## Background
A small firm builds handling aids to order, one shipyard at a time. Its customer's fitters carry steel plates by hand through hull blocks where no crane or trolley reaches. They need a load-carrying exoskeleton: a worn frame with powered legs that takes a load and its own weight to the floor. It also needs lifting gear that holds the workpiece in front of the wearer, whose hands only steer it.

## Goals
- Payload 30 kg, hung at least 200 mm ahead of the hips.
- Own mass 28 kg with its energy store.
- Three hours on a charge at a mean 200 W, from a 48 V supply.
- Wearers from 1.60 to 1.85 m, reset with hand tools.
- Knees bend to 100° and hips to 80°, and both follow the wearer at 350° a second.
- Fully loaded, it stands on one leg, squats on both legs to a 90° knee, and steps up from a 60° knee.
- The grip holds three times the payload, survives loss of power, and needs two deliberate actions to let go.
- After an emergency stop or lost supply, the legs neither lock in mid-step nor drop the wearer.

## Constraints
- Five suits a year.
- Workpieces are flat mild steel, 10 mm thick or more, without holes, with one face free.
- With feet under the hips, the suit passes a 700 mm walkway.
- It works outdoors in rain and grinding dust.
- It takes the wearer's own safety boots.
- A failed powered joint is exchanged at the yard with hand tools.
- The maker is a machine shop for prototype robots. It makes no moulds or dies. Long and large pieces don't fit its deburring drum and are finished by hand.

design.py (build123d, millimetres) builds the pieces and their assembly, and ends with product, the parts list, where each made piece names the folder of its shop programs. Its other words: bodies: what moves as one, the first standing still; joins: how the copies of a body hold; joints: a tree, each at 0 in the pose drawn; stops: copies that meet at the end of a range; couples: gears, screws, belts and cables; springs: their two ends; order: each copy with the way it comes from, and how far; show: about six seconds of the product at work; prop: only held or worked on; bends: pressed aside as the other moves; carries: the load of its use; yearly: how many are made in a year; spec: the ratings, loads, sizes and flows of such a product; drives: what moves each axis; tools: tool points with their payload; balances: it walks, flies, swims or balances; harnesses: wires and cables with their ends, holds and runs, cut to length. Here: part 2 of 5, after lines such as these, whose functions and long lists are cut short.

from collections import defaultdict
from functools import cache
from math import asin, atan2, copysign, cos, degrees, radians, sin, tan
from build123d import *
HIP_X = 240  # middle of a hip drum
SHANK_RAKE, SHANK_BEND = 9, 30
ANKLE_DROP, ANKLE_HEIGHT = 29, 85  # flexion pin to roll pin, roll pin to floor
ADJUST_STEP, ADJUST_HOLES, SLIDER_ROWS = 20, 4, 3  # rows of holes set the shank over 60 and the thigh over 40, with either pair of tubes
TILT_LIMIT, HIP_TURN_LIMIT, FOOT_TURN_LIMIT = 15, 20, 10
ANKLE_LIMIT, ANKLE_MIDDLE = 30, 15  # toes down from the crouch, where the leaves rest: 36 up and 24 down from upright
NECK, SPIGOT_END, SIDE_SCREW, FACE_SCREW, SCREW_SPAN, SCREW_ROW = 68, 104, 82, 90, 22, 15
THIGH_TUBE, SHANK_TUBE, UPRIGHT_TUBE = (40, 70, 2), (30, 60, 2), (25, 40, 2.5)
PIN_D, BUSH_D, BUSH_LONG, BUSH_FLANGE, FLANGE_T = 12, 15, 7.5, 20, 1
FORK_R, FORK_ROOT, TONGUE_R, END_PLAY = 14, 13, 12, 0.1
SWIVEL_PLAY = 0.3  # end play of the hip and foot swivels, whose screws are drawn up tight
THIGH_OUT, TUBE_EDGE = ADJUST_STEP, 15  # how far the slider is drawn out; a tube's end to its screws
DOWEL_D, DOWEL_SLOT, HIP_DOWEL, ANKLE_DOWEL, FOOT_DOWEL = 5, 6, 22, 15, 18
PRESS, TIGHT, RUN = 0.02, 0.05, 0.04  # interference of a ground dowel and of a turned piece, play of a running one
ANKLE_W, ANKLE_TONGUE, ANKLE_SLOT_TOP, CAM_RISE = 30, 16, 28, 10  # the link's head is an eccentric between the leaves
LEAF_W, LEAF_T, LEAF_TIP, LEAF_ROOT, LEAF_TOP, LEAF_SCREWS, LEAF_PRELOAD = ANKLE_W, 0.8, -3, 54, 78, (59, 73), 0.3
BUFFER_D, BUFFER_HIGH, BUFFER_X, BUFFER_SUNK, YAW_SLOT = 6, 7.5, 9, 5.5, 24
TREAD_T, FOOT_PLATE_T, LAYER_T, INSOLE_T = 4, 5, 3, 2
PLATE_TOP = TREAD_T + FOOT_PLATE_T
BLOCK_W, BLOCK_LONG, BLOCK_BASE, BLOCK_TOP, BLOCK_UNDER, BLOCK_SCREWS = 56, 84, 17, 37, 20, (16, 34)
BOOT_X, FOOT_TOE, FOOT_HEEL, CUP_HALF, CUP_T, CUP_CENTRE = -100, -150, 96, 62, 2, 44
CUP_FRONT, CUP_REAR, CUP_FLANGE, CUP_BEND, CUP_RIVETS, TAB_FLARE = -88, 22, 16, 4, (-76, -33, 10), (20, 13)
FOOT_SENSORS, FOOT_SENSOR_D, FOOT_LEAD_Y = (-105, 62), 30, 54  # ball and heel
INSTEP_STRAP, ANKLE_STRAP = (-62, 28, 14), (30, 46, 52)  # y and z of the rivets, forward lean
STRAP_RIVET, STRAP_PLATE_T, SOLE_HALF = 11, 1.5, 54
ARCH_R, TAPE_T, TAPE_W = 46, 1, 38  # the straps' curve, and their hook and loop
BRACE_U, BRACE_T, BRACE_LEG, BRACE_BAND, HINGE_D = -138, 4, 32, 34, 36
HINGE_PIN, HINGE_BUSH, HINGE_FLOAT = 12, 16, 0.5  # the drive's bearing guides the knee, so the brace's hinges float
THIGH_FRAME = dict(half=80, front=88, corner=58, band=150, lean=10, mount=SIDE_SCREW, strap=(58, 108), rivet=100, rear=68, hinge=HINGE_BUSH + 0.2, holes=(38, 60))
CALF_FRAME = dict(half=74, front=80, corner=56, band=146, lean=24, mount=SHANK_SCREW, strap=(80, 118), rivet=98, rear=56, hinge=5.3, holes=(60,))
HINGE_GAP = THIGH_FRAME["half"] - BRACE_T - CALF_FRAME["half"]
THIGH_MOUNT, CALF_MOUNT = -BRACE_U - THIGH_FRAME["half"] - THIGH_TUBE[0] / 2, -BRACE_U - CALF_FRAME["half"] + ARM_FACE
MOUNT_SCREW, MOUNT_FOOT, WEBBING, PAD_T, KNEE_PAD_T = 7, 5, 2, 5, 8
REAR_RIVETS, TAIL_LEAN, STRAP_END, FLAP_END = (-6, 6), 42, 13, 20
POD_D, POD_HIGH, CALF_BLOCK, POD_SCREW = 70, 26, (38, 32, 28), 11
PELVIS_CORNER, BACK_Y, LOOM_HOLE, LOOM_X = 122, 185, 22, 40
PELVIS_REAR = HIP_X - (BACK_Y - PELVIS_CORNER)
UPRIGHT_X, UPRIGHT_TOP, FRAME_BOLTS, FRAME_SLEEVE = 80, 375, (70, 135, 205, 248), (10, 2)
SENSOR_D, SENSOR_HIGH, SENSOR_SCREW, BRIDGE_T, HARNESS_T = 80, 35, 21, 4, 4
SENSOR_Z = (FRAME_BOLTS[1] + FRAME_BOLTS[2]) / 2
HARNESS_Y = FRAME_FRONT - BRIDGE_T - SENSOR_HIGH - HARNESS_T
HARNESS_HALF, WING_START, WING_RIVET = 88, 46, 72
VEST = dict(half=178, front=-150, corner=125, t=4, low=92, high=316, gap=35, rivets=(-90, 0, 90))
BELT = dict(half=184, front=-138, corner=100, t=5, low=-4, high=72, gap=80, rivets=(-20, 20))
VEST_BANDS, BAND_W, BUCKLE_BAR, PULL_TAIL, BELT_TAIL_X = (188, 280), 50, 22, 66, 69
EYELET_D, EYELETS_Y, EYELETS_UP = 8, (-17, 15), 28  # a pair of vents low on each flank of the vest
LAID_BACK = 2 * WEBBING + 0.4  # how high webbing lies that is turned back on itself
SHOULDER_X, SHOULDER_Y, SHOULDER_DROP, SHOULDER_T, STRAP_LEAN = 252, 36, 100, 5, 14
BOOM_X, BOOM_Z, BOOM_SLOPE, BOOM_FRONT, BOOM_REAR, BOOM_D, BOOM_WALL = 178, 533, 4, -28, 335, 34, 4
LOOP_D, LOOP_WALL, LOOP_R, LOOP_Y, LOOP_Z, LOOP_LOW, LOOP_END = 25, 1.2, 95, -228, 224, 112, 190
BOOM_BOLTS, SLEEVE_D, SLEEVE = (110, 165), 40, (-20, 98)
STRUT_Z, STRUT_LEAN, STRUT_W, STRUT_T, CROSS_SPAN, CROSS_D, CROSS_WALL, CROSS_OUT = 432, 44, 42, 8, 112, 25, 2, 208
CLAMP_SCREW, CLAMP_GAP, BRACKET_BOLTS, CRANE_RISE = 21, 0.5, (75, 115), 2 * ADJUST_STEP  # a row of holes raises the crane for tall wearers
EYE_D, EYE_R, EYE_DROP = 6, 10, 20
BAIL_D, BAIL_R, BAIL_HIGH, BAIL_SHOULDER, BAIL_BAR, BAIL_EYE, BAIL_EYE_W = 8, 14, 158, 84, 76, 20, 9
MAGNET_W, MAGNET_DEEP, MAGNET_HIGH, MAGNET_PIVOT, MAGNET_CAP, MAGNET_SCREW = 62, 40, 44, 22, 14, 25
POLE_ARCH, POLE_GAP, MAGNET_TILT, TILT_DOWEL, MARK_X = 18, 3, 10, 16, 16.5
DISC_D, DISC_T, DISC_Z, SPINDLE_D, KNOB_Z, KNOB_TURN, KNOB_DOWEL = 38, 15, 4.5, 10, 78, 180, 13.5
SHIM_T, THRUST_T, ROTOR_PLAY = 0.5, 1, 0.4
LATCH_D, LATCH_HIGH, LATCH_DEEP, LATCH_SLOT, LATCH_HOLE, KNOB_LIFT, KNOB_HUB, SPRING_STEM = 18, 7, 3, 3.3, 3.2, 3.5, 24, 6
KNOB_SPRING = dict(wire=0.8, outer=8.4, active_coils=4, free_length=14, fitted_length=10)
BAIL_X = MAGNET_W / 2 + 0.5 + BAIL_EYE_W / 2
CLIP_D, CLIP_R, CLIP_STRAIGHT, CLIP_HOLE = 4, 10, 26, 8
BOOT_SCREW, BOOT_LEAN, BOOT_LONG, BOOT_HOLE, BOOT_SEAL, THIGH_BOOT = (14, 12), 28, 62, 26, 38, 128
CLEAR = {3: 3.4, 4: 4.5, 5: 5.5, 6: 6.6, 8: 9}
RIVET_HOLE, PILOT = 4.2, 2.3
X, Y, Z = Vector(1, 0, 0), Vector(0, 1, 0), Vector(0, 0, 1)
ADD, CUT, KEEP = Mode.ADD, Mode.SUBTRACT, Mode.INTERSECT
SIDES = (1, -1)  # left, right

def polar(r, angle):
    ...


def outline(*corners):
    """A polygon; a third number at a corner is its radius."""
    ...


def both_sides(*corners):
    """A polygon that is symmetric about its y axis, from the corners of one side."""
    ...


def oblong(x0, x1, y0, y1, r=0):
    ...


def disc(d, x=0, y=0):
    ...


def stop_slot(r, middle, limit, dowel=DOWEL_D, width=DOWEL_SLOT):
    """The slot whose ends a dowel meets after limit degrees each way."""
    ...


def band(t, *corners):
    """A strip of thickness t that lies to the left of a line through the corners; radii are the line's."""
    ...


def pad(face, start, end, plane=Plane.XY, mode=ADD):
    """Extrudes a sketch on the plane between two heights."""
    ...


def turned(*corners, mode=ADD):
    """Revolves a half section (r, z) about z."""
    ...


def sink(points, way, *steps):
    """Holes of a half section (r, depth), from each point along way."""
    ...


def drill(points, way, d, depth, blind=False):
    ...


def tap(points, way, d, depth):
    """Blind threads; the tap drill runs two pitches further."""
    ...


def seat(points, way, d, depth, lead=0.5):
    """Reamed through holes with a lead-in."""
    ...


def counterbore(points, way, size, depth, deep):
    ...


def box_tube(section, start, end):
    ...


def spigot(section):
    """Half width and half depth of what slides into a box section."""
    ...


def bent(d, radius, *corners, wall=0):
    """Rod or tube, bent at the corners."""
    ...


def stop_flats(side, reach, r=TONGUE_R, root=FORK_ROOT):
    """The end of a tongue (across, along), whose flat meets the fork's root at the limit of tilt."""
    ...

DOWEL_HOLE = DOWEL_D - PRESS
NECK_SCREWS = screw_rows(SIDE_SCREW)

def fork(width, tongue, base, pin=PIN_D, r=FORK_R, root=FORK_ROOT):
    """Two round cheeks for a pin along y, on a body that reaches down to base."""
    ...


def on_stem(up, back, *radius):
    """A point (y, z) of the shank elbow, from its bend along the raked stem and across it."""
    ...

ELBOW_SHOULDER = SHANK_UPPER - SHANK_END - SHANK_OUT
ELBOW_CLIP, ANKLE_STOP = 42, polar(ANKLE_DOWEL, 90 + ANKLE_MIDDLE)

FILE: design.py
@cache
def make_shank_elbow():
    """Origin on the ankle's flexion pin, which lies along x."""
    half_w, half_h = spigot(SHANK_TUBE)
    w, h, end = ANKLE_W / 2, SHANK_TUBE[1] / 2, ELBOW_SHOULDER + 100
    crook = (FORK_R - h * cos(radians(SHANK_BEND))) / sin(radians(SHANK_BEND))
    gap = ANKLE_TONGUE / 2 + FLANGE_T + END_PLAY
    blend = lambda s: [on_stem(ELBOW_SHOULDER - 7, s * h), on_stem(ELBOW_SHOULDER - 2, s * half_h, 6.5), on_stem(ELBOW_SHOULDER, s * half_h)]
    with BuildPart() as elbow:
        pad(disc(2 * FORK_R) + outline((FORK_R, 0), (FORK_R, LEAF_TOP + 6, 30), on_stem(-6, h, 16), *blend(1), *blend(-1)[::-1], on_stem(crook, -h, 30), (-FORK_R, 0)), -w, w, Plane.YZ)
        pad(outline(*[on_stem(up, s * back) for s, order in ((1, 1), (-1, -1)) for up, back in ((ELBOW_SHOULDER, half_h), (end - 1, half_h), (end, half_h - 1))[::order]]), -half_w, half_w, Plane.YZ)
        pad(outline(on_stem(end + 5, 16.5), on_stem(-2, 16.5, 12), (6, 96, 6.2), (-7, 96, 6.2), on_stem(-6, -16.5, 12), on_stem(end + 5, -16.5)), -w, w, Plane.YZ, CUT)
        pad(oblong(-gap, gap, -2 * FORK_R, ANKLE_SLOT_TOP, 5.5), -FORK_R, FORK_R, Plane.XZ, CUT)
        for s in SIDES:
            seat([(s * w, 0, 0)], -s * X, PIN_D, w)
        drill([(w, *ANKLE_STOP)], -X, DOWEL_HOLE, 2 * w)
        drill([(w, *on_stem(ELBOW_SHOULDER + TUBE_EDGE + k * ADJUST_STEP, s * SCREW_SPAN)) for s in SIDES for k in range(ADJUST_HOLES)], -X, 5, 2 * w)
        drill([(0, FORK_R, z) for z in LEAF_SCREWS], -Y, 4, 2 * FORK_R)
        drill([(w, 0, ELBOW_CLIP)], -X, 4, 2 * w)
    return elbow.part


@cache
def make_ankle_link():
    """Two crossed tongues: flexion about x at the origin, roll about y below it."""
    t, ear = ANKLE_TONGUE / 2, FORK_R + LEAF_PRELOAD
    end = [(across, -ANKLE_DROP - along) for across, along in stop_flats(1, TONGUE_R)[::-1]]
    with BuildPart() as link:
        pad(disc(2 * ear, 0, CAM_RISE) + both_sides((ear, CAM_RISE), (ear, -5.7, 8), (t, -12, 5), (t, -ANKLE_DROP - TONGUE_R)), -TONGUE_R, TONGUE_R, Plane.YZ)
        pad(both_sides((t, ANKLE_SLOT_TOP), (t, -17.5, 5), (TONGUE_R, -21.5, 6), *end), -ear, ear, Plane.XZ, KEEP)
        pad(stop_slot(ANKLE_DOWEL, 90, ANKLE_LIMIT), -t, t, Plane.YZ, CUT)
        seat([(t, 0, 0)], -X, BUSH_D, 2 * t)
        seat([(0, t, -ANKLE_DROP)], -Y, BUSH_D, 2 * t)
    return link.part


POST_BASE = BLOCK_TOP + FLANGE_T - ANKLE_HEIGHT
FOOT_SWIVEL_HEAD, FOOT_SWIVEL_LONG = BLOCK_UNDER - FLANGE_T - SWIVEL_PLAY, 25


@cache
def make_ankle_post():
    """Origin on the roll pin."""
    pilot = FOOT_SWIVEL_HEAD + FOOT_SWIVEL_LONG - BLOCK_TOP - FLANGE_T
    with BuildPart() as post:
        fork(ANKLE_W, ANKLE_TONGUE, POST_BASE)
        pad(oblong(-FORK_R, FORK_R, -FOOT_DOWEL - 6, FOOT_DOWEL + 6, 8), POST_BASE, POST_BASE + 8)
        tap([(0, 0, POST_BASE + pilot)], Z, 10, 18.5)
        sink([(0, 0, POST_BASE)], Z, (PIN_D / 2 + 0.5, 0), (PIN_D / 2, 0.5), (PIN_D / 2, pilot))
        drill([(0, s * FOOT_DOWEL, POST_BASE) for s in SIDES], Z, DOWEL_HOLE, 8)
        drill([(s * BUFFER_X, 0, -FORK_ROOT) for s in SIDES], -Z, BUFFER_D + 0.1, BUFFER_SUNK)
    return post.part


def leaf_holes(t):
    drill([(0, z, 0) for z in LEAF_SCREWS], Z, CLEAR[4], t)


@cache
def make_ankle_leaf():
    with BuildPart() as leaf:
        pad(both_sides((LEAF_W / 2, LEAF_TOP, 3), (LEAF_W / 2, LEAF_ROOT - 16, 30), (ANKLE_TONGUE / 2, LEAF_TIP, 3)), 0, LEAF_T)
        leaf_holes(LEAF_T)
    return leaf.part


@cache
def make_leaf_clamp():
    with BuildPart() as clamp:
        pad(oblong(-LEAF_W / 2, LEAF_W / 2, LEAF_ROOT, LEAF_TOP, 3), 0, 2)
        leaf_holes(2)
    return clamp.part


@cache
def make_roll_buffer():
    with BuildPart() as buffer:
        pad(disc(BUFFER_D), 0, BUFFER_HIGH)
    return buffer.part


@cache
def make_yaw_buffer():
    with BuildPart() as buffer:
        pad(disc(DOWEL_SLOT, YAW_SLOT / 2 - DOWEL_SLOT / 2) + oblong(DOWEL_D / 2 - 0.2, YAW_SLOT / 2 - DOWEL_SLOT / 2, -DOWEL_SLOT / 2, DOWEL_SLOT / 2), 0, 5)
    return buffer.part


# ======== Foot, drawn for the left side


FOOT_SCREWS = [(a * BLOCK_SCREWS[0], b * BLOCK_SCREWS[1]) for a in SIDES for b in SIDES]
YAW_FLOOR, BLOCK_ROOM = BLOCK_TOP - 5.5, (-12, 23, -21, 21)  # hollow round the head of the swivel's screw


@cache
def make_foot_block():
    w, long = BLOCK_W / 2, BLOCK_LONG / 2
    with BuildPart() as block:
        pad(oblong(-w, w, -long, long, 4), PLATE_TOP, BLOCK_BASE)
        pad(outline((-17, -26, 8), (w - 5, -26, 5.5), (w - 5, -long), (w, -long, 4), (w, long, 4), (w - 5, long), (w - 5, 26, 5.5), (-17, 26, 8)), BLOCK_BASE, BLOCK_TOP)
        pad(oblong(*BLOCK_ROOM, 6.5), PLATE_TOP, BLOCK_UNDER, mode=CUT)
        seat([(0, 0, BLOCK_TOP)], -Z, BUSH_D, BLOCK_TOP - BLOCK_UNDER)
        pad(stop_slot(FOOT_DOWEL, -90, FOOT_TURN_LIMIT), YAW_FLOOR, BLOCK_TOP, mode=CUT)
        with BuildSketch(Plane.XY.offset(YAW_FLOOR)):
            with Locations((0, FOOT_DOWEL)):
                SlotOverall(YAW_SLOT, DOWEL_SLOT)
        extrude(amount=BLOCK_TOP - YAW_FLOOR, mode=CUT)
        drill([(x, y, PLATE_TOP) for x, y in FOOT_SCREWS], Z, 5, BLOCK_BASE - PLATE_TOP)
        drill([(0, s * BLOCK_SCREWS[1], PLATE_TOP) for s in SIDES], Z, 4, BLOCK_BASE - PLATE_TOP)  # cable clip
    return block.part


def foot_plan():
    inner, outer, w, long = BOOT_X - CUP_HALF - 5, BOOT_X + CUP_HALF + 5, BLOCK_W / 2, BLOCK_LONG / 2
    return outline((inner, FOOT_TOE, 45), (outer, FOOT_TOE, 45), (outer, -long, TAB_FLARE[0]), (w, -long, 4), (w, long, 4), (outer, long, TAB_FLARE[1]), (outer, FOOT_HEEL, 40), (inner, FOOT_HEEL, 40))


def sole_plan():
    """Waisted between the flanges of the heel cup."""
    waist = CUP_HALF + CUP_T - CUP_FLANGE - 1
    side = [(SOLE_HALF, FOOT_TOE + 4, 40), (SOLE_HALF, CUP_FRONT - 9), (waist, CUP_FRONT - 1), (waist, CUP_REAR + 1), (SOLE_HALF, CUP_REAR + 9), (SOLE_HALF, FOOT_HEEL - 4, 40)]
    return Pos(BOOT_X, 0) * both_sides(*side)


CUP_HOLES = [(s * (CUP_HALF + CUP_T - CUP_FLANGE + 6), y) for s in SIDES for y in CUP_RIVETS]  # from the boot's centre line


@cache
def make_foot_plate():
    with BuildPart() as plate:
        pad(foot_plan(), 0, FOOT_PLATE_T)
        drill([(x, y, 0) for x, y in FOOT_SCREWS], Z, CLEAR[5], FOOT_PLATE_T)
        drill([(BOOT_X + x, y, 0) for x, y in CUP_HOLES], Z, RIVET_HOLE, FOOT_PLATE_T)
        pad(oblong(BOOT_X - 46, BOOT_X + 22, -82, 38, 15), 0, FOOT_PLATE_T, mode=CUT)
        for x, y in ((-37, -112), (37, -112), (-37, 62)):
            pad(disc(28, BOOT_X + x, y), 0, FOOT_PLATE_T, mode=CUT)
    return plate.part


@cache
def make_tread():
    with BuildPart() as tread:
        pad(foot_plan(), 0, TREAD_T)
        for s in SIDES:
            pad(oblong(-BLOCK_SCREWS[0] - 6, BLOCK_SCREWS[0] + 6, s * (BLOCK_SCREWS[1] - 6), s * BLOCK_LONG, 3), 0, TREAD_T, mode=CUT)
        drill([(BOOT_X + x, y, 0) for x, y in CUP_HOLES], Z, 9, TREAD_T)
    return tread.part


FOOT_CHANNEL = BOOT_X + 30


@cache
def make_sensor_layer():
    """Nests for the two force sensors and channels for their leads."""
    with BuildPart() as layer:
        pad(sole_plan(), 0, LAYER_T)
        for y in FOOT_SENSORS:
            pad(disc(FOOT_SENSOR_D + 1, BOOT_X, y), 0, LAYER_T, mode=CUT)
        pad(band(7, (BOOT_X, FOOT_SENSORS[0] - 3.5), (FOOT_CHANNEL + 3.5, FOOT_SENSORS[0] - 3.5, 11), (FOOT_CHANNEL + 3.5, FOOT_LEAD_Y)), 0, LAYER_T, mode=CUT)
        pad(oblong(BOOT_X, 0, FOOT_LEAD_Y - 12, FOOT_SENSORS[1] + 4), 0, LAYER_T, mode=CUT)
    return layer.part


@cache
def make_insole():
    with BuildPart() as insole:
        pad(sole_plan(), 0, INSOLE_T)
    return insole.part


@cache
def make_foot_sensor():
    with BuildPart() as sensor:
        pad(disc(FOOT_SENSOR_D), 0, LAYER_T)
    return sensor.part


@cache
def make_heel_cup():
    """Origin on the boot's centre line, on the floor. It is riveted by two flanges, since a weld would lie across the root of the plate's tab."""
    r, back, foot = CUP_HALF + CUP_T, CUP_CENTRE + CUP_HALF + CUP_T, PLATE_TOP + CUP_BEND
    with BuildPart() as cup:
        pad(band(CUP_T, (r, CUP_FRONT - 2), (r, back, r - 8), (-r, back, r - 8), (-r, CUP_FRONT - 2)), foot, 70)
        pad(outline((CUP_FRONT, foot), (CUP_REAR, foot), (46, 38, 12), (back + 1, 38), (back + 1, 68), (CUP_REAR, 68, 15), (-20, 38, 25), (CUP_FRONT, 38, 12)), -r, r, Plane.YZ, KEEP)
        for s in SIDES:
            flange = [(s * (r - CUP_FLANGE), PLATE_TOP), (s * r, PLATE_TOP, CUP_BEND), (s * r, foot + 1)]
            pad(band(CUP_T, *flange[::s]), -CUP_REAR, -CUP_FRONT, Plane.XZ)
        drill([(x, y, PLATE_TOP) for x, y in CUP_HOLES], Z, RIVET_HOLE, CUP_T)
        for y, z, lean in (INSTEP_STRAP, ANKLE_STRAP):
            drill([Vector(r, y, z) + Vector(0, *polar(s * STRAP_RIVET, lean)) for s in SIDES], -X, RIVET_HOLE, 2 * r)
    return cup.part


def short_of(angle, r):
    """What is cut off a strap's curve about the origin, so that it ends at this angle."""
    return outline((0, 0), polar(r, angle), (r, -r), (0, -r))


@cache
def make_arch_strap(flap, half, reach, corner, width, rivets=((0, 0),)):
    """One half of an arch from the x axis over to y = reach, whose inside is half. The flap comes from -x, and closes on the strap by hook and loop."""
    r, top, over = half + WEBBING, reach + WEBBING, WEBBING + 2 * TAPE_T
    x, y = r - corner, top - corner
    with BuildPart() as strap:
        if flap:
            pad(band(WEBBING, (r + over, y - 1), (r + over, top + over, corner + over), (-r, top + over, corner), (-r, -STRAP_END)) - Pos(x, y) * short_of(FLAP_END, r), -width / 2, width / 2)
        else:
            pad(band(WEBBING, (r, -STRAP_END), (r, top, corner), (1 - x, top)), -width / 2, width / 2)
        drill([(-r if flap else half, y, z) for y, z in rivets], X, RIVET_HOLE, WEBBING)
    return strap.part


@cache
def make_tape(layer, corner, straight):
    """Loop tape (layer 1) or hook tape (2), as it lies round the curve of a strap and along its top."""
    r = corner + layer * TAPE_T
    with BuildPart() as tape:
        pad(band(TAPE_T, (r, -1), (r, r, r), (-straight, r)) - short_of(FLAP_END, 2 * r), -TAPE_W / 2, TAPE_W / 2)
    return tape.part


FOOT_RIVETS = ((0, -STRAP_RIVET), (0, STRAP_RIVET))
INSTEP_ARCH, ANKLE_ARCH = (CUP_HALF + CUP_T, 68, ARCH_R, 42, FOOT_RIVETS), (CUP_HALF + CUP_T, 100, ARCH_R, 38)
BINDING_X, BINDING_TOP = ANKLE_ARCH[0] + WEBBING, ANKLE_ARCH[1] + WEBBING
RATCHET_Y, RATCHET_RIVETS, RATCHET_BASE = 38, (32, 44), 2
LADDER_X, LADDER_W, LADDER_T, LADDER_SEWN, TOOTH = BINDING_X + 4.6, 20, 3, 16, 4


@cache
def make_strap_plate():
    """Clamps the whole end of a foot strap under its two rivets."""
    with BuildPart() as plate:
        pad(oblong(-STRAP_RIVET - 7, STRAP_RIVET + 7, -7, 7, 4), 0, STRAP_PLATE_T)
        drill([(s * STRAP_RIVET, 0, 0) for s in SIDES], Z, RIVET_HOLE, STRAP_PLATE_T)
    return plate.part


@cache
def make_ankle_strap(flap):
    """The flap carries the ladder strap over the boot, the strap the ratchet; they end short of each other, to be drawn tight."""
    half, _, corner, width = ANKLE_ARCH
    r, top = BINDING_X, BINDING_TOP
    with BuildPart() as strap:
        if flap:
            pad(band(WEBBING, (LADDER_SEWN, top), (-r, top, corner), (-r, -STRAP_END)), -width / 2, width / 2)
        else:
            beyond = Pos(r - corner, top - corner) * outline((0, 0), polar(2 * r, 40), (-r, 2 * r), (-r, 0))
            pad(band(WEBBING, (r, -STRAP_END), (r, top, corner), (0, top)) - beyond, -width / 2, width / 2)
            drill([(half, y, 0) for y in RATCHET_RIVETS], X, RIVET_HOLE, WEBBING)
        drill([(-r if flap else half, y, z) for y, z in FOOT_RIVETS], X, RIVET_HOLE, WEBBING)
    return strap.part


def tooth_gap(x, y):
    return outline((x + 1, y), (x - 1.2, y), (x, y + TOOTH - 1), (x + 1, y + TOOTH - 1))


@cache
def make_ladder_strap():
    r, top, w = LADDER_X + LADDER_T, BINDING_TOP + LADDER_T, LADDER_W / 2
    with BuildPart() as ladder:
        pad(band(LADDER_T, (r, RATCHET_Y - 7 * TOOTH), (r, top, ARCH_R), (-LADDER_SEWN, top)), -w, w)
        with BuildSketch() as gaps:
            for k in range(-6, 5):
                add(tooth_gap(r, RATCHET_Y + k * TOOTH))
            for k in range(10):
                add(Pos(r - ARCH_R, top - ARCH_R) * Rot(Z=k * degrees(TOOTH / ARCH_R)) * tooth_gap(ARCH_R, 0))
        pad(gaps.sketch, 2 - w, w - 2, mode=CUT)
    return ladder.part


@cache
def make_ratchet_buckle():
    """The ladder strap runs through it, under its pawl."""
    on_strap, w = Plane((BINDING_X, RATCHET_Y, 0), x_dir=Y, z_dir=-Z), LADDER_W / 2
    with BuildPart() as buckle:  # base, lever and pawl as one, closed
        pad(outline((-18, 0), (18, 0), (18, 9), (32, 16, 2), (29, 20, 1), (8, 16, 6), (-8, 18, 6), (-18, 11)), -w - 3, w + 3, on_strap)
        for y in (12, 19):
            pad(oblong(y, y + 3, 15, 22), 2 - w, w - 2, on_strap, CUT)
        pad(oblong(LADDER_X - 0.2, LADDER_X + LADDER_T + 0.4, 0, BINDING_TOP), -w - 0.3, w + 0.3, mode=CUT)
        pad(tooth_gap(LADDER_X + LADDER_T, RATCHET_Y), 2.3 - w, w - 2.3)
        sink([(BINDING_X, y, 0) for y in RATCHET_RIVETS], X, (RIVET_HOLE / 2, 0), (RIVET_HOLE / 2, RATCHET_BASE), (4, RATCHET_BASE), (4, LADDER_X - BINDING_X))
    return buckle.part


BOOT_ROWS = [(0, -186, 99, 51), (14, -190, 101, 52), (16, -188, 100, 50), (18, -190, 101, 52), (26, -189, 101, 52), (28, -186, 100, 50), (31, -187, 100, 51), (40, -183, 100, 50),
             (53, -168, 99, 48), (63, -128, 98, 46), (74, -78, 96, 44), (92, -46, 93, 43), (115, -26, 91, 43), (135, -21, 92, 44), (150, -22, 94, 46)]  # height, toe, heel, half width


def boot_section(z, toe, heel, half):
    middle, reach, full = (toe + heel) / 2, (heel - toe) / 2, 2 + min((heel - toe - 110) / 130, 1.1)
    curve = lambda v: abs(v) ** (2 / full) * (1 if v > 0 else -1)
    points = [(half * curve(c) * (1 - 0.07 * (1 + curve(s)) * (full - 2)), middle + reach * curve(s), z) for c, s in (polar(1, 7.5 + 15 * k) for k in range(24))]
    return Wire([Edge.make_spline(points, periodic=True, parameters=list(range(25)))])


@cache
def make_boot():
    with BuildPart() as boot:
        add(Solid.make_loft([boot_section(*row) for row in BOOT_ROWS], ruled=True))
        with BuildSketch(Plane.XY.offset(28)):
            with Locations((0, 35)):
                Ellipse(35, 50)
        extrude(amount=130, mode=CUT)
    return boot.part


@cache
def make_cable_clip(bore):
    """A P-clip on an M4 screw at the origin; the cable runs along y."""
    r = bore / 2
    with BuildPart() as clip:
        pad(disc(bore + 2.4, 7.5 + r, r + 1.2) + oblong(-4.5, 7.5 + r, 0, 2), -4.5, 4.5, Plane.XZ)
        pad(disc(bore, 7.5 + r, r + 1.2), -4.5, 4.5, Plane.XZ, CUT)
        drill([(0, 0, 0)], Z, CLEAR[4], 2)
    return clip.part


# ======== Knee brace: x along the knee axis from the middle of the knee, z along the limb, -y forward


def band_place(frame):
    """The middle of a frame's band, where the limb's axis meets its plane."""
    return Pos(0, 0, frame["band"]) * Rot(X=-frame["lean"])


@cache
def make_brace_frame(thigh):
    frame = THIGH_FRAME if thigh else CALF_FRAME
    half, front, corner, lean = frame["half"], frame["front"], frame["corner"], frame["lean"]
    at = lambda y, z, *r: (*tuple((band_place(frame) * Pos(0, y, z)).position)[1:], *r)
    leg, high, slope = BRACE_LEG / 2, BRACE_BAND / 2, tan(radians(lean))
    edge = lambda y, z: frame["band"] - y * slope + z / cos(radians(lean))
    with BuildPart() as brace:
        pad(band(BRACE_T, (-half, 80), (-half, -front, corner), (half, -front, corner), (half, 80)), -200, 40, Plane(band_place(frame)))
        side = outline((leg, 0), (leg, edge(leg, high), 26), at(-front - 1, high), at(-front - 1, -high), (-leg, edge(-leg, -high), 16), (-leg, 0))
        pad(side + disc(HINGE_D - 2), -half, half, Plane.YZ, KEEP)
        drill([(half, 0, 0)], -X, frame["hinge"], 2 * half)
        drill([(half, s * MOUNT_SCREW, frame["mount"]) for s in SIDES], -X, CLEAR[6], 2 * half)  # wide, to set the hinges on the drive's axis
        drill([(half, 0, z) for z in (frame["rivet"], *frame["holes"])] + [(half, y, frame["band"] - 4) for y in REAR_RIVETS], -X, RIVET_HOLE, 2 * half)
        ahead = Plane(band_place(frame))
        for way in (Vector(s * x, -y, 0) for s in SIDES for x, y in (polar(1, 25), polar(1, 55))):  # vents in the band
            centre = Vector(copysign(half - corner, way.X), corner - front, 0)
            drill([ahead.from_local_coords(centre + way * (corner - BRACE_T - 1))], ahead.from_local_coords(way) - ahead.origin, RIVET_HOLE, BRACE_T + 2)
        drill([ahead.from_local_coords((0, -front, 0))], ahead.y_dir, 9, BRACE_T)
        drill([ahead.from_local_coords((0, -front, s * POD_SCREW)) for s in SIDES], ahead.y_dir, 3.2, BRACE_T)
    return brace.part


@cache
def make_front_strap(thigh):
    """Inside the frame, round the front of the limb, with room for the heads of the mount's screws."""
    frame = THIGH_FRAME if thigh else CALF_FRAME
    r, reach, screws = frame["half"] - BRACE_T, frame["front"] - 14, frame["mount"]
    with BuildPart() as strap:
        pad(band(WEBBING, (-r, 18), (-r, -reach, reach - 20), (r, -reach, reach - 20), (r, 18)), *frame["strap"])
        drill([(r, 0, frame["rivet"])], -X, RIVET_HOLE, 2 * r)
        pad(oblong(-MOUNT_SCREW - 5.5, MOUNT_SCREW + 5.5, screws - 5.5, screws + 5.5, 5), -r, r, Plane.YZ, CUT)
    return strap.part


def rear_arch(frame):
    return frame["half"] - BRACE_T - WEBBING, frame["rear"], ARCH_R, 38, tuple((y, 0) for y in REAR_RIVETS)


@cache
def make_brace_pad(thigh):
    """Foam on one curve of a band."""
    frame = THIGH_FRAME if thigh else CALF_FRAME
    x, y, r = frame["half"] - BRACE_T, BRACE_T - frame["front"], frame["corner"] - BRACE_T
    with BuildPart() as foam:
        pad(band(PAD_T, (x - r - 3, y), (x, y, r), (x, y + r + 6)), -BRACE_BAND / 2, BRACE_BAND / 2)
    return foam.part


@cache
def make_hinge_spacer():
    """A flanged bush in the thigh frame, whose inside is z = 0: no metal runs on metal."""
    bore, flange, top = HINGE_PIN / 2 + HINGE_FLOAT, HINGE_FLOAT - HINGE_GAP, BRACE_T + HINGE_FLOAT
    with BuildPart() as spacer:
        turned((bore, flange), (HINGE_D / 2 - 1, flange), (HINGE_D / 2 - 1, 0), (HINGE_BUSH / 2, 0), (HINGE_BUSH / 2, top - 0.3), (HINGE_BUSH / 2 - 0.3, top), (bore, top))
    return spacer.part


@cache
def make_hinge_cap():
    """Its journal is screwed hard onto the calf frame."""
    r, journal = HINGE_PIN / 2, HINGE_GAP + BRACE_T + 2 * HINGE_FLOAT
    with BuildPart() as cap:
        turned((2.5, 0), (r - 0.3, 0), (r, 0.3), (r, journal), (HINGE_D / 2, journal), (HINGE_D / 2, journal + 2), (HINGE_D / 2 - 3, journal + 5), (2.5, journal + 5))
    return cap.part


@cache
def make_knee_pad():
    """Foam round the head of a hinge's screw."""
    with BuildPart() as foam:
        pad(disc(HINGE_D + 6) - disc(11), 0, KNEE_PAD_T)
    return foam.part


@cache
def make_cuff_mount(high):
    """Stands on a tube's side; y lies across the tube."""
    with BuildPart() as mount:
        pad(both_sides((SCREW_SPAN + 6, 0), (SCREW_SPAN + 6, MOUNT_FOOT), (12.5, MOUNT_FOOT, 4.5), (12.5, high)), -8, 8, Plane.YZ)
        if high == THIGH_MOUNT:
            pad(oblong(-7.5, 7.5, 7, high - 16, 4.5), -8, 8, Plane.YZ, CUT)
        drill([(0, s * SCREW_SPAN, MOUNT_FOOT) for s in SIDES], -Z, CLEAR[5], MOUNT_FOOT)
        tap([(0, s * MOUNT_SCREW, high) for s in SIDES], -Z, 5, 11)
    return mount.part


@cache
def make_cuff_sensor():
    """An air cushion inside the band, whose stem carries the pressure transmitter through it; z points forward."""
    with BuildPart() as sensor:
        pad(oblong(-12, 12, -7, 7, 5), -BRACE_T - PAD_T, -BRACE_T)
        pad(disc(8.6), -BRACE_T, 5)
    return sensor.part


def sensor_room(reach, high):
    """The hollow, the two screw holes and the lead's slots of a sensor housing."""
    pad(oblong(2.5 - reach, reach - 2.5, -7, 7, 4), 0, high, mode=CUT)
    drill([(0, s * POD_SCREW, 0) for s in SIDES], Z, PILOT, 11)
    pad(oblong(-2.5, 2.5, -1, high - 5, 2), -reach - 10, reach + 10, Plane.YZ, CUT)


@cache
def make_thigh_pod():
    with BuildPart() as pod:
        turned((0, 0), (POD_D / 2 - 4, 0), (POD_D / 2, 4), (POD_D / 2, POD_HIGH - 3, 10), (0, POD_HIGH))
        for s in SIDES:
            pad(disc(POD_D - 8) & oblong(-40, 40, s * 16, s * 40), 0, POD_HIGH - 8, mode=CUT)
        sensor_room(POD_D / 2 - 2, POD_HIGH - 5)
    return pod.part


@cache
def make_calf_block():
    w, h, high = CALF_BLOCK
    with BuildPart() as block:
        pad(oblong(-w / 2, w / 2, -h / 2, h / 2, 5), 0, high)
        fillet(block.faces().sort_by(Axis.Z)[-1].edges(), 3)
        sensor_room(w / 2, high - 3)
    return block.part


@cache
def make_strap_tail(root, long, curl, riveted):
    """The loose end of a strap."""
    x, y = polar(long, curl)
    with BuildPart() as tail:
        pad(band(WEBBING, (-13, 0), (root, 0, 30), (root + x, y)), -19, 19)
        if riveted:  # holes for either leg, and corners cut clear of the mount
            for s in SIDES:
                pad(outline((-13, s * 8), (-1, s * 19), (-13, s * 19)), -WEBBING, 0, Plane.XZ, CUT)
            across, along = polar(1, TAIL_LEAN)
            drill([(k * along, 0, s * k * across) for k in REAR_RIVETS for s in SIDES], Y, RIVET_HOLE, WEBBING)
    return tail.part


# ======== Pelvis and back frame: a tube's z is its length, and its x the outside of the pelvis

MITRE = 22.5
DIAGONAL = (HIP_X - PELVIS_REAR) / cos(radians(45))


def mitred(start, end, both):
    w, h, _ = THIGH_TUBE
    more = w / 2 * tan(radians(MITRE))
    box_tube(THIGH_TUBE, start - more, end + more)
    pad(outline((-w / 2, start + more * both), (w / 2, start - more * both), (w / 2, end + more), (-w / 2, end - more)), -h, h, Plane.XZ, KEEP)


@cache
def make_pelvis_beam():
    w, h, wall = THIGH_TUBE
    with BuildPart() as beam:
        mitred(-PELVIS_REAR, PELVIS_REAR, True)
        drill([(w / 2, 0, s * LOOM_X) for s in SIDES], -X, LOOM_HOLE, wall)
        drill([(0, h / 2, s * UPRIGHT_X) for s in SIDES], -Y, 6, wall)  # vents for welding
    return beam.part


@cache
def make_pelvis_corner():
    _, h, wall = THIGH_TUBE
    with BuildPart() as corner:
        mitred(-DIAGONAL / 2, DIAGONAL / 2, True)
        drill([(0, -h / 2, 0)], Y, BOOT_HOLE, wall)
        drill([(a * BOOT_SCREW[0], -h / 2, b * BOOT_SCREW[1]) for a in SIDES for b in SIDES], Y, PILOT, wall)  # for either side
    return corner.part


@cache
def make_pelvis_socket():
    """z from the hip axis."""
    w, h, _ = THIGH_TUBE
    with BuildPart() as socket:
        mitred(NECK, PELVIS_CORNER, False)
        drill([(w / 2, y, z) for y, z in NECK_SCREWS], -X, CLEAR[5], w)
        drill([(0, h / 2, FACE_SCREW)], -Y, CLEAR[5], h)
    return socket.part


@cache
def make_upright():
    w, h, _ = UPRIGHT_TUBE
    with BuildPart() as upright:
        box_tube(UPRIGHT_TUBE, THIGH_TUBE[1] / 2, UPRIGHT_TOP)
        drill([(0, h / 2, z) for z in FRAME_BOLTS], -Y, FRAME_SLEEVE[0] + 0.2, h)
        drill([(w / 2, 0, STRUT_Z - d) for d in BRACKET_BOLTS], -X, 8.2, w)
    return upright.part


@cache
def make_frame_sleeve():
    """Bonded through a coated upright, so that its bolt doesn't crush the walls."""
    d, wall = FRAME_SLEEVE
    with BuildPart() as sleeve:
        pad(disc(d) - disc(d - 2 * wall), 0, UPRIGHT_TUBE[1])
    return sleeve.part


SENSOR_SCREWS = [(a * SENSOR_SCREW, SENSOR_Z + b * SENSOR_SCREW) for a in SIDES for b in SIDES]


@cache
def make_sensor_bridge():
    half = UPRIGHT_X + UPRIGHT_TUBE[0] / 2
    with BuildPart() as bridge:
        pad(oblong(-half, half, FRAME_BOLTS[1] - 12, FRAME_BOLTS[2] + 12, 10), 0, BRIDGE_T)
        drill([(x, y, 0) for x, y in SENSOR_SCREWS + [(s * UPRIGHT_X, z) for s in SIDES for z in FRAME_BOLTS[1:3]]], Z, CLEAR[5], BRIDGE_T)
        drill([(0, SENSOR_Z, 0)], Z, 30, BRIDGE_T)
        for s in SIDES:
            pad(oblong(s * (SENSOR_D / 2 + 6), s * (half + 15), SENSOR_Z - 18, SENSOR_Z + 18, 12), 0, BRIDGE_T, mode=CUT)
    return bridge.part


@cache
def make_back_sensor():
    with BuildPart() as sensor:
        r = SENSOR_D / 2
        turned((0, 0), (r, 0), (r, SENSOR_HIGH - 9), (r - 2, SENSOR_HIGH - 9), (r - 2, SENSOR_HIGH - 8), (r, SENSOR_HIGH - 8), (r, SENSOR_HIGH), (0, SENSOR_HIGH))
        for z, way in ((0, Z), (SENSOR_HIGH, -Z)):
            drill([(x, y - SENSOR_Z, z) for x, y in SENSOR_SCREWS], way, 5, 10)
    return sensor.part


def middle(wrap):
    return (wrap["low"] + wrap["high"]) / 2


@cache
def make_harness_plate():
    with BuildPart() as plate:
        pad(oblong(-HARNESS_HALF, HARNESS_HALF, BELT["low"], VEST["high"], 20), 0, HARNESS_T)
        for low, high in ((22, SENSOR_Z - 45), (SENSOR_Z + 45, VEST["high"] - 26)):
            pad(oblong(-52, 52, low, high, 20), 0, HARNESS_T, mode=CUT)
        drill([(x, y, 0) for x, y in SENSOR_SCREWS], Z, CLEAR[5], HARNESS_T)
        drill([(0, SENSOR_Z, 0)], Z, 30, HARNESS_T)
        drill([(s * WING_RIVET, middle(w) + z, 0) for s in SIDES for w in (VEST, BELT) for z in w["rivets"]], Z, RIVET_HOLE, HARNESS_T)
    return plate.part


@cache
def make_back_pad():
    with BuildPart() as foam:
        pad(oblong(2 - WING_START, WING_START - 2, BELT["low"], VEST["high"], 15), 0, 10)
        drill([(x, y, 0) for x, y in SENSOR_SCREWS], Z, 12, 10)
    return foam.part


def round_the_body(wrap, start, end):
    return [(start, HARNESS_Y), (wrap["half"], HARNESS_Y, 70), (wrap["half"], wrap["front"], wrap["corner"]), (end, wrap["front"])]


@cache
def make_wing(vest):
    """Half of the vest or of the padded belt, from the back to the front, where a gap is left to draw it in."""
    wrap = VEST if vest else BELT
    with BuildPart() as wing:
        pad(band(wrap["t"], *round_the_body(wrap, WING_START, wrap["gap"])[::-1]), wrap["low"] - middle(wrap), wrap["high"] - middle(wrap))
        drill([(WING_RIVET, HARNESS_Y, z) for z in wrap["rivets"]], -Y, RIVET_HOLE, wrap["t"])
        if vest:  # tight on their eyelets, and for either side: the upper pair lies under a cinch
            drill([(wrap["half"], y, s * (middle(wrap) - wrap["low"] - EYELETS_UP)) for y in EYELETS_Y for s in SIDES], -X, EYELET_D - 0.3, wrap["t"])
    return wing.part


@cache
def make_eyelet():
    r, t = EYELET_D / 2, VEST["t"]
    with BuildPart() as eyelet:
        turned((r - 0.5, 1.2, 0.8), (r + 2, 1.2, 1), (r + 3, 0), (r, 0), (r, -t), (r + 3, -t), (r + 3, -t - 0.5), (r - 0.5, -t - 0.5))
    return eyelet.part


@cache
def make_vest_tongue():
    """Sewn inside one wing, it closes the gap and slides under the other."""
    half, high = VEST["half"] - VEST["corner"], (VEST["high"] - VEST["low"]) / 2
    with BuildPart() as tongue:
        pad(oblong(-half, half, -high, high, 6), 0, WEBBING)
    return tongue.part

def turned_back(plane, width, tail):
    """Webbing that comes along -x with its inside on y = 0 goes round a buckle's bar, and lies back on itself."""
    y = -2 * WEBBING
    turn = (disc(4 * WEBBING, 0, y) - disc(2 * WEBBING, 0, y)) & oblong(-9, 0, y - 9, y + 9)
    pad(turn + band(WEBBING, (0, 2 * y), (4, 2 * y, 2 * WEBBING), (11, -LAID_BACK, WEBBING), (tail, -LAID_BACK)), -width / 2, width / 2, plane)


@cache
def make_cinch(vest):
    """The webbing that draws a wing to its buckle; the wearer tightens it by its tail."""
    wrap = VEST if vest else BELT
    with BuildPart() as cinch:
        pad(band(WEBBING, *round_the_body(wrap, HARNESS_HALF + 2, BUCKLE_BAR)), -BAND_W / 2, BAND_W / 2)
        turned_back(Plane((BUCKLE_BAR, wrap["front"], 0)), BAND_W, PULL_TAIL)
    return cinch.part


def buckle_bars(width=BAND_W, span=BUCKLE_BAR):
    """At each end, the bar that the webbing goes round, and the ladder lock's edge that pinches its tail."""
    for s in SIDES:
        pad(disc(2 * WEBBING, s * span, WEBBING), -width / 2 - 1, width / 2 + 1, Plane.XZ)
        pad(oblong(s * (span + 12.5), s * (span + 16), LAID_BACK - WEBBING, 5), -width / 2 - 1, width / 2 + 1, Plane.XZ)


@cache
def make_buckle():
    """Side-release buckle; the webbing runs along x round its end bars."""
    with BuildPart() as buckle:  # both halves as one, closed
        pad(oblong(-BUCKLE_BAR - 16, BUCKLE_BAR + 16, -29, 29, 3), 0, 8)
        fillet(buckle.faces().sort_by(Axis.Z)[-1].edges(), 2)
        for s in SIDES:
            pad(oblong(s * (BUCKLE_BAR - 6), s * (BUCKLE_BAR + 17), -BAND_W / 2 - 0.3, BAND_W / 2 + 0.3), 0, 8, mode=CUT)
            pad(oblong(-12, 8, s * 22, s * 32, 5), 0, 8, mode=CUT)
        pad(oblong(11, 12, -30, 30), 5, 8, mode=CUT)
        buckle_bars()
    return buckle.part


@cache
def make_frame_buckle(width, span):
    with BuildPart() as buckle:  # its two frames as one, closed
        pad(oblong(-span - 16, span + 16, -width / 2 - 5, width / 2 + 5, 4), 0, 4)
        for s in SIDES:
            pad(oblong(s * 2, s * (span + 22), -width / 2 - 0.3, width / 2 + 0.3, 1), 0, 4, mode=CUT)
        buckle_bars(width, span)
    return buckle.part


@cache
def make_belt_loop():
    """Keeps the cinch on the padded belt."""
    high, over = (BELT["high"] - BELT["low"]) / 2, BAND_W / 2 + 1
    side = [(-high, 0), (-over - 5, 0, 2 * WEBBING), (-over, WEBBING, WEBBING)]
    with BuildPart() as loop:
        pad(band(WEBBING, *side, *[(-c[0], *c[1:]) for c in side[::-1]]), -15, 15)
    return loop.part


PAD_HALF, EYE_PLATE_Y, EYE_PLATE_T, EYE_RIVETS, EYE_BELOW = 42, 27, 2, (21, 10), 9
PAD_Z, PAD_UNDER, PAD_CLEAR, STRAP_W = BOOM_Z + 3, 36, 8, 38


@cache
def make_shoulder_pad():
    """Lies on the shoulder under the boom, stands in a fold beside it, and falls over the arm. It touches no part of the frame, so the back sensor reads all that the harness carries."""
    out, fold, peak = SHOULDER_X - BOOM_X, SLEEVE_D / 2 + PAD_CLEAR + SHOULDER_T, 24
    with BuildPart() as foam:
        pad(band(SHOULDER_T, (-STRAP_W / 2, -PAD_UNDER), (fold, -PAD_UNDER, 2 * SHOULDER_T), (fold, peak, SHOULDER_T), (out, peak - (out - fold) * tan(radians(58)), 30), (out, -SHOULDER_DROP)), -PAD_HALF, PAD_HALF)
        pad(oblong(-SHOULDER_DROP, 70, -PAD_HALF, PAD_HALF, 14), -40, 100, Plane.YZ, KEEP)
        drill([(out, up - SHOULDER_DROP, s * EYE_PLATE_Y) for s in SIDES for up in EYE_RIVETS], X, RIVET_HOLE, SHOULDER_T)
    return foam.part


YOKE_Y, YOKE_TOP = HARNESS_Y - VEST["t"], PAD_Z - PAD_UNDER + SHOULDER_T


@cache
def make_back_yoke():
    """Both shoulder straps' rear halves, from the back of the vest up onto the pads."""
    w, low, neck, bend = STRAP_W / 2, VEST["high"] - 46, VEST["high"] + 4, 45
    arm = lambda side: [(WING_RIVET + side * w, neck + 12 - side * 8, 10), (BOOM_X + side * w, YOKE_TOP - bend - 14 - side * 8, 10)]
    with BuildPart() as yoke:
        pad(band(WEBBING, (SHOULDER_Y, YOKE_TOP), (YOKE_Y - WEBBING, YOKE_TOP, bend), (YOKE_Y - WEBBING, low)), -SHOULDER_X, SHOULDER_X, Plane.YZ)
        pad(both_sides((WING_RIVET - w, neck, 4), (WING_RIVET - w, low), (WING_RIVET + w, low), *arm(1), (BOOM_X + w, BOOM_Z), (BOOM_X - w, BOOM_Z), arm(-1)[1], (WING_RIVET - 6, neck + STRAP_W, 10)),
            -HARNESS_Y, 0, Plane.XZ, KEEP)
        drill([(s * WING_RIVET, YOKE_Y, middle(VEST) + VEST["rivets"][-1]) for s in SIDES], -Y, 9, WEBBING)
    return yoke.part


@cache
def make_eye_plate():
    """Carries the pendant's clip; y is up from the edge of the shoulder pad."""
    with BuildPart() as plate:
        pad(oblong(-9, 9, -EYE_BELOW - 9, EYE_RIVETS[0] + 7, 8), 0, EYE_PLATE_T)
        drill([(0, y, 0) for y in EYE_RIVETS], Z, RIVET_HOLE, EYE_PLATE_T)
        drill([(0, -EYE_BELOW, 0)], Z, CLIP_HOLE, EYE_PLATE_T)
    return plate.part


STRAP_TOP = (16, 466)  # y and z where the shoulder loop is sewn under the pad
STRAP_LOW, STRAP_HIGH, ADJUSTER_BAR, STRAP_TAIL = Vector(VEST["half"] + 2 * WEBBING, -160), Vector(SHOULDER_X, -56), 8, 42  # y runs up the strap from there
STRAP_FOOT = Plane((STRAP_LOW.X - WEBBING, -348, 0), x_dir=Y, z_dir=Z)  # at the vest's lower edge
ADJUSTER = Plane((STRAP_LOW + STRAP_HIGH) / 2, x_dir=STRAP_HIGH - STRAP_LOW, z_dir=Z)


def at_adjuster(way):
    """Where a strap meets its bar; x runs back along the strap."""
    return Plane(ADJUSTER.from_local_coords((way * ADJUSTER_BAR, WEBBING, 0)), x_dir=ADJUSTER.x_dir * way, z_dir=Z * way), tuple(ADJUSTER.from_local_coords((way * ADJUSTER_BAR, 0, 0)))[:2]


@cache
def make_shoulder_strap():
    """From a ring at the foot of the vest, up its flank and through the adjuster; its tail sets the length."""
    plane, bar = at_adjuster(-1)
    with BuildPart() as strap:
        pad(band(WEBBING, (STRAP_LOW.X, STRAP_FOOT.origin.Y), (STRAP_LOW.X, STRAP_LOW.Y, 30), bar), -STRAP_W / 2, STRAP_W / 2)
        turned_back(plane, STRAP_W, STRAP_TAIL)
        turned_back(STRAP_FOOT, STRAP_W, STRAP_W)
    return strap.part


@cache
def make_strap_ring():
    """Its upper bar lies along z."""
    half, high = STRAP_W / 2 + 1, 14
    with BuildPart() as ring:
        bar = oblong(-high - WEBBING, 0, -half - WEBBING, half + WEBBING, WEBBING + 1).outer_wire()
        path = Plane(origin=(0, 0, 0), x_dir=X, z_dir=-Y) * bar
        sweep(Plane(path @ 0, z_dir=path % 0) * disc(2 * WEBBING), path)
    return ring.part


@cache
def make_shoulder_loop():
    """Hangs the adjuster from the pad."""
    plane, bar = at_adjuster(1)
    with BuildPart() as loop:
        pad(band(WEBBING, bar, (STRAP_HIGH.X, STRAP_HIGH.Y, 30), (STRAP_HIGH.X, 0)), -STRAP_W / 2, STRAP_W / 2)
        turned_back(plane, STRAP_W, STRAP_TAIL)
    return loop.part


# ======== Crane

BOOM = Pos(0, 0, BOOM_Z) * Rot(X=BOOM_SLOPE)  # y along the booms
STRUT = Plane((0, BACK_Y, STRUT_Z), x_dir=(0, *polar(1, 90 - STRUT_LEAN)), z_dir=X).location  # x up the struts, from the lower cross tube


def on_boom(x, y, z=0):
    return (BOOM * Pos(x, y, z)).position


def loop_corners():
    side = lambda s: [on_boom(s * BOOM_X, LOOP_END), on_boom(s * BOOM_X, LOOP_Y / cos(radians(BOOM_SLOPE))), Vector(s * LOOP_LOW, LOOP_Y, LOOP_Z)]
    return side(1) + side(-1)[::-1]


@cache
def make_crane_loop():
    with BuildPart() as loop:
        bent(LOOP_D, LOOP_R, *loop_corners(), wall=LOOP_WALL)
        drill([on_boom(BOOM_X + LOOP_D, y) for y in BOOM_BOLTS], -X, CLEAR[6], 2 * (BOOM_X + LOOP_D))
    return loop.part


EYE_CORNERS = [(-EYE_R - 0.5, 0, 0), (-EYE_R - 0.5, 0, -EYE_DROP - EYE_R), (EYE_R + 0.5, 0, -EYE_DROP - EYE_R), (EYE_R + 0.5, 0, 0)]


@cache
def make_hook_eye():
    with BuildPart() as eye:
        bent(EYE_D, EYE_R, *EYE_CORNERS)
    return eye.part


@cache
def make_boom():
    with BuildPart() as boom:
        pad(disc(BOOM_D) - disc(BOOM_D - 2 * BOOM_WALL), BOOM_FRONT, BOOM_REAR)
        drill([(BOOM_D / 2, 0, z) for z in BOOM_BOLTS], -X, CLEAR[6], BOOM_D)
    return boom.part


@cache
def make_boom_sleeve():
    with BuildPart() as sleeve:
        pad(disc(SLEEVE_D) - disc(BOOM_D), *SLEEVE)
    return sleeve.part


@cache
def make_tube_plug():
    r = BOOM_D / 2 - BOOM_WALL
    ribs = [corner for z in (-2, -6) for corner in ((r - 0.5, z), (r + 0.5, z), (r + 0.5, z - 1), (r - 0.5, z - 3))]
    with BuildPart() as plug:
        turned((0, 3), (BOOM_D / 2, 2, 1), (BOOM_D / 2, 0), (r - 0.5, 0), *ribs, (r - 0.5, -10), (r - 3, -10), (r - 3, 0), (0, 0))
    return plug.part


@cache
def make_strut():
    a, b = ((STRUT.inverse() * Pos(on_boom(0, y, -BOOM_D / 2))).position for y in (BOOM_FRONT, BOOM_REAR))
    top = lambda y: (a.X + (b.X - a.X) * (y - a.Y) / (b.Y - a.Y), y)
    w = STRUT_W / 2
    with BuildPart() as strut:
        pad(disc(STRUT_W) + outline((0, -w), (top(4 - w)[0] + 2, -w), top(4 - w), top(w), (0, w)), -STRUT_T / 2, STRUT_T / 2)
        drill([(0, 0, -STRUT_T / 2)], Z, CROSS_D + 0.3, STRUT_T)
    return strut.part


@cache
def make_cross_tube(half):
    """Its ends are deburred and left open."""
    with BuildPart() as tube:
        pad(disc(CROSS_D) - disc(CROSS_D - 2 * CROSS_WALL), -half, half)
    return tube.part


def plumb(down, back, *radius):
    """A point of the root bracket, from the lower cross tube."""
    c, s = polar(1, STRUT_LEAN)
    return (back * s - down * c, -back * c - down * s, *radius)


CLAMP_SCREWS = [x + s * CLAMP_SCREW for x in (0, CROSS_SPAN) for s in SIDES]
CLAMP_HALF, CLAMP_SEAT, LEG_WAIST = CLAMP_SCREW + 9, 14, 9.5
BRACKET_WINDOWS = ([(29, -6, 5.5), (83, -6, 5.5), (83, -27, 5.5), (29, -34, 5.5)], [(-14, -17, 5.5), (14, -17, 5.5), (14, -36, 5.5), (-14, -39, 5.5)],
                   [plumb(30, -12, 5.5), plumb(42, 12, 5.5), plumb(55, 12, 5.5), plumb(55, -12, 5.5)])


@cache
def make_root_bracket():
    t, w = spigot(UPRIGHT_TUBE)
    end, foot = CROSS_SPAN + CLAMP_HALF, BRACKET_BOLTS[1] + CRANE_RISE + 13
    mouth = STRUT_Z - UPRIGHT_TOP + CRANE_RISE + 4
    waist = lambda s: [plumb(mouth, s * w), plumb(mouth + 7, s * LEG_WAIST, 6.5), plumb(foot - 15, s * LEG_WAIST, 6.5), plumb(foot - 8, s * w), plumb(foot, s * w, 2)]  # it bears at the upright's mouth and at its foot
    with BuildPart() as bracket:
        pad(outline((-CLAMP_HALF, -CLAMP_GAP), (end, -CLAMP_GAP), (end, -25, 4), plumb(48, w, 10), *waist(1), *waist(-1)[::-1], plumb(30, -w, 7)), -t, t)
        for window in BRACKET_WINDOWS:
            pad(outline(*window), -t, t, mode=CUT)
        for x in (0, CROSS_SPAN):
            pad(disc(CROSS_D, x), -t, t, mode=CUT)
        tap([(x, -CLAMP_GAP, 0) for x in CLAMP_SCREWS], -Y, 8, 18)
        drill([(*plumb(d, 0), t) for d in range(BRACKET_BOLTS[0], foot, ADJUST_STEP)], -Z, 8.2, 2 * t)
    return bracket.part


@cache
def make_clamp_cap():
    t = spigot(UPRIGHT_TUBE)[0]
    with BuildPart() as cap:
        pad(both_sides((CLAMP_HALF, CLAMP_GAP), (CLAMP_HALF, CLAMP_SEAT, 2), (11.5, CLAMP_SEAT, 6.5), (6.5, CLAMP_SEAT + 4, 8)), -t, t)
        pad(disc(CROSS_D), -t, t, mode=CUT)
        drill([(s * CLAMP_SCREW, CLAMP_SEAT, 0) for s in SIDES], -Y, CLEAR[8], CLAMP_SEAT)
    return cap.part


# ======== Hook and lifting magnet


@cache
def make_snap_hook(d, r, straight, gap, pins=0):
    """An oval in the y-z plane that hangs from the origin; gap is left for the gate, whose pins lie so far from its middle."""
    with BuildPart() as hook:
        for z, way in ((-r, 180), (-r - straight, -180)):
            revolve(Pos(0, r, z) * disc(d), Axis((0, 0, z), X if way > 0 else -X), 180)
        pad(disc(d, 0, r), -r - straight, -r)
        pad(disc(d, 0, -r), -r - straight, -r - (straight + gap) / 2)
        pad(disc(d, 0, -r), -r - (straight - gap) / 2, -r)
        for s in SIDES if pins else ():
            centre = -r - straight / 2
            pad(oblong(-r - 4, -r + 4, centre + s * (pins - 4), centre + s * gap / 2), -2, 2, Plane.YZ)
            drill([(-2, -r, centre + s * pins)], X, 3, 4)
    return hook.part


HOOK_GAP, CLIP_GAP, GATE_PINS = 44, 18, 18


@cache
def make_hook_gate():
    with BuildPart() as gate:
        turned((0, -HOOK_GAP / 2), (5, -HOOK_GAP / 2), (5, -14), (6.5, -12), (6.5, 12), (5, 14), (5, HOOK_GAP / 2), (0, HOOK_GAP / 2))
        for s in SIDES:
            pad(oblong(-7, 7, s * (GATE_PINS - 4.2), s * HOOK_GAP), -2.05, 2.05, Plane.YZ, CUT)
            drill([(-7, 0, s * GATE_PINS)], X, 3, 14)
    return gate.part


BAIL_CORNERS = [(-BAIL_X, 0, BAIL_EYE / 2), (-BAIL_X, 0, BAIL_SHOULDER), (0, 0, BAIL_HIGH), (BAIL_X, 0, BAIL_SHOULDER), (BAIL_X, 0, BAIL_EYE / 2)]
BAIL_APEX = BAIL_HIGH - BAIL_R * (1 / sin(atan2(BAIL_X, BAIL_HIGH - BAIL_SHOULDER)) - 1)
BAR_CORNERS = [(x, 0, BAIL_BAR + z) for x, z in ((BAIL_D / 2 - BAIL_X, 0), (-21, 0), (0, 10), (21, 0), (BAIL_X - BAIL_D / 2, 0))]


@cache
def make_bail():
    """Origin on the magnet's pivots."""
    with BuildPart() as bail:
        bent(BAIL_D, BAIL_R, *BAIL_CORNERS)
    return bail.part


@cache
def make_bail_bar():
    with BuildPart() as bar:
        bent(BAIL_D, BAIL_R, *BAR_CORNERS)
    return bar.part


@cache
def make_bail_eye():
    r = BAIL_EYE / 2
    with BuildPart() as eye:
        turned((3.75, 0), (r - 0.5, 0), (r, 0.5), (r, BAIL_EYE_W - 0.5), (r - 0.5, BAIL_EYE_W), (3.75, BAIL_EYE_W))
    return eye.part


DISC_TOP, SPINDLE_FACE = DISC_Z + 2 * DISC_T + SHIM_T + ROTOR_PLAY, MAGNET_HIGH - THRUST_T
LATCH_TOP = MAGNET_HIGH + MAGNET_CAP + LATCH_HIGH
KNOB_PIN = LATCH_TOP - LATCH_DEEP + 1.5
STEM_TOP, SPRING_SEAT = KNOB_PIN + 7, KNOB_PIN + 9
SPINDLE_TOP = SPRING_SEAT + KNOB_SPRING["fitted_length"]
TILT_Y = (BAIL_D + DOWEL_D) / 2 / cos(radians(MAGNET_TILT)) + TILT_DOWEL * tan(radians(MAGNET_TILT))
TILT_STOPS = [(a, b * TILT_Y, MAGNET_PIVOT + TILT_DOWEL) for a in SIDES for b in SIDES]  # side, y, z


def magnet_plan():
    return oblong(-MAGNET_W / 2, MAGNET_W / 2, -MAGNET_DEEP / 2, MAGNET_DEEP / 2, 3)


@cache
def make_magnet_body():
    """Two poles, which thin walls join round the bore of the magnets."""
    with BuildPart() as body:
        pad(magnet_plan(), 0, MAGNET_HIGH)
        pad(disc(2 * POLE_ARCH, 0, POLE_GAP - POLE_ARCH), -MAGNET_DEEP, MAGNET_DEEP, Plane.XZ, CUT)
        sink([(0, 0, MAGNET_HIGH)], -Z, (DISC_D / 2 + 0.55, 0), (DISC_D / 2 + 0.05, 0.5), (DISC_D / 2 + 0.05, MAGNET_HIGH - DISC_Z))
        drill([(KNOB_DOWEL, 0, 0)], Z, 3 - PRESS, DISC_Z)  # clocks the fixed magnet to the poles
        tap([(s * MAGNET_SCREW, 0, MAGNET_HIGH) for s in SIDES], -Z, 4, 9)
        drill([(MAGNET_W / 2, 0, MAGNET_PIVOT)], -X, 5, MAGNET_W)
        for s, y, z in TILT_STOPS:  # dowels beside the bail keep an uneven load from turning the magnet over
            drill([(s * MAGNET_W / 2, y, z)], -s * X, DOWEL_HOLE, 9, blind=True)
    return body.part


@cache
def make_magnet_cap():
    """The knob's pin drops into the groove of its boss, at on and at off."""
    top = MAGNET_CAP + LATCH_HIGH
    with BuildPart() as cap:
        pad(magnet_plan(), 0, MAGNET_CAP)
        pad(disc(LATCH_D), MAGNET_CAP, top)
        pad(oblong(-LATCH_SLOT / 2, LATCH_SLOT / 2, -LATCH_D, LATCH_D), top - LATCH_DEEP, top, mode=CUT)
        seat([(0, 0, 0)], Z, SPINDLE_D, top)
        pad(stop_slot(KNOB_DOWEL, -KNOB_TURN / 2, KNOB_TURN / 2, 3, 4), 0, 4.5, mode=CUT)
        counterbore([(s * MAGNET_SCREW, 0, MAGNET_CAP) for s in SIDES], -Z, 4, MAGNET_CAP, 5)
        for mark in (oblong(-MARK_X - 3, -MARK_X + 3, -1.3, 1.3, 1.2), disc(4, MARK_X)):  # the knob points to a tick when on, to a dot when off
            pad(mark, MAGNET_CAP - 0.5, MAGNET_CAP, mode=CUT)
    return cap.part


@cache
def make_magnet_spindle():
    r, stem, neck = DISC_D / 2 - 0.1, (SPINDLE_D - 0.06) / 2, SPRING_STEM / 2
    with BuildPart() as spindle:
        turned((0, DISC_TOP), (r, DISC_TOP), (r, SPINDLE_FACE), (stem, SPINDLE_FACE), (stem, STEM_TOP - 0.5), (stem - 0.5, STEM_TOP), (neck, STEM_TOP), (neck, SPINDLE_TOP), (0, SPINDLE_TOP))
        drill([(KNOB_DOWEL, 0, SPINDLE_FACE)], -Z, 3 - PRESS, SPINDLE_FACE - DISC_TOP)
        pad(oblong(-LATCH_SLOT / 2, LATCH_SLOT / 2, KNOB_PIN - 2.5, KNOB_PIN + KNOB_LIFT + 1.5, 1.45), -stem, stem, Plane.XZ, CUT)  # the knob's pin turns it, and rises in it
        tap([(0, 0, SPINDLE_TOP)], -Z, 3, 8.5)
    return spindle.part


@cache
def make_magnet_knob():
    """It turns only when it is lifted against its spring. One end is the pointer."""
    skirt, r = MAGNET_HIGH + MAGNET_CAP + 0.6, 7.5
    with BuildPart() as knob:
        revolve(Plane.XZ * outline((-26, KNOB_Z), (-26, KNOB_Z + 2, 1), (-16, KNOB_Z + r, 6), (24, KNOB_Z + r, 3), (24, KNOB_Z)), Axis((0, 0, KNOB_Z), X))
        turned((0, skirt), (KNOB_HUB / 2, skirt), (KNOB_HUB / 2, KNOB_PIN + 4), (8, STEM_TOP + 0.5), (8, KNOB_Z + r + 0.5, 1), (0, KNOB_Z + r + 0.5))
        sink([(0, 0, 0)], Z, (LATCH_D / 2 + 0.3, 0), (LATCH_D / 2 + 0.3, LATCH_TOP + 0.3), (SPINDLE_D / 2 + 0.2, LATCH_TOP + 0.3), (SPINDLE_D / 2 + 0.2, STEM_TOP + 0.5),
             (SPRING_STEM / 2 + 0.25, STEM_TOP + 0.5), (SPRING_STEM / 2 + 0.25, SPRING_SEAT), (4.9, SPRING_SEAT), (4.9, KNOB_Z + 2 * r))
        drill([(0, KNOB_HUB / 2, KNOB_PIN)], -Y, LATCH_HOLE, KNOB_HUB)
    return knob.part


@cache
def make_disc_magnet():
    """Magnetised along x; a dowel in its hole clocks it."""
    with BuildPart() as magnet:
        pad(disc(DISC_D) - disc(3.2, KNOB_DOWEL), 0, DISC_T)
    return magnet.part


PLATE_T = 12


@cache
def make_steel_plate():
    """A hull bracket's flange: the work that the robot carries."""
    with BuildPart() as plate:
        pad(outline((-635, 30), (-485, -95), (560, -95, 300), (705, -370), (715, 80), (70, 50), (-150, 60)), -PLATE_T, 0)
    return plate.part
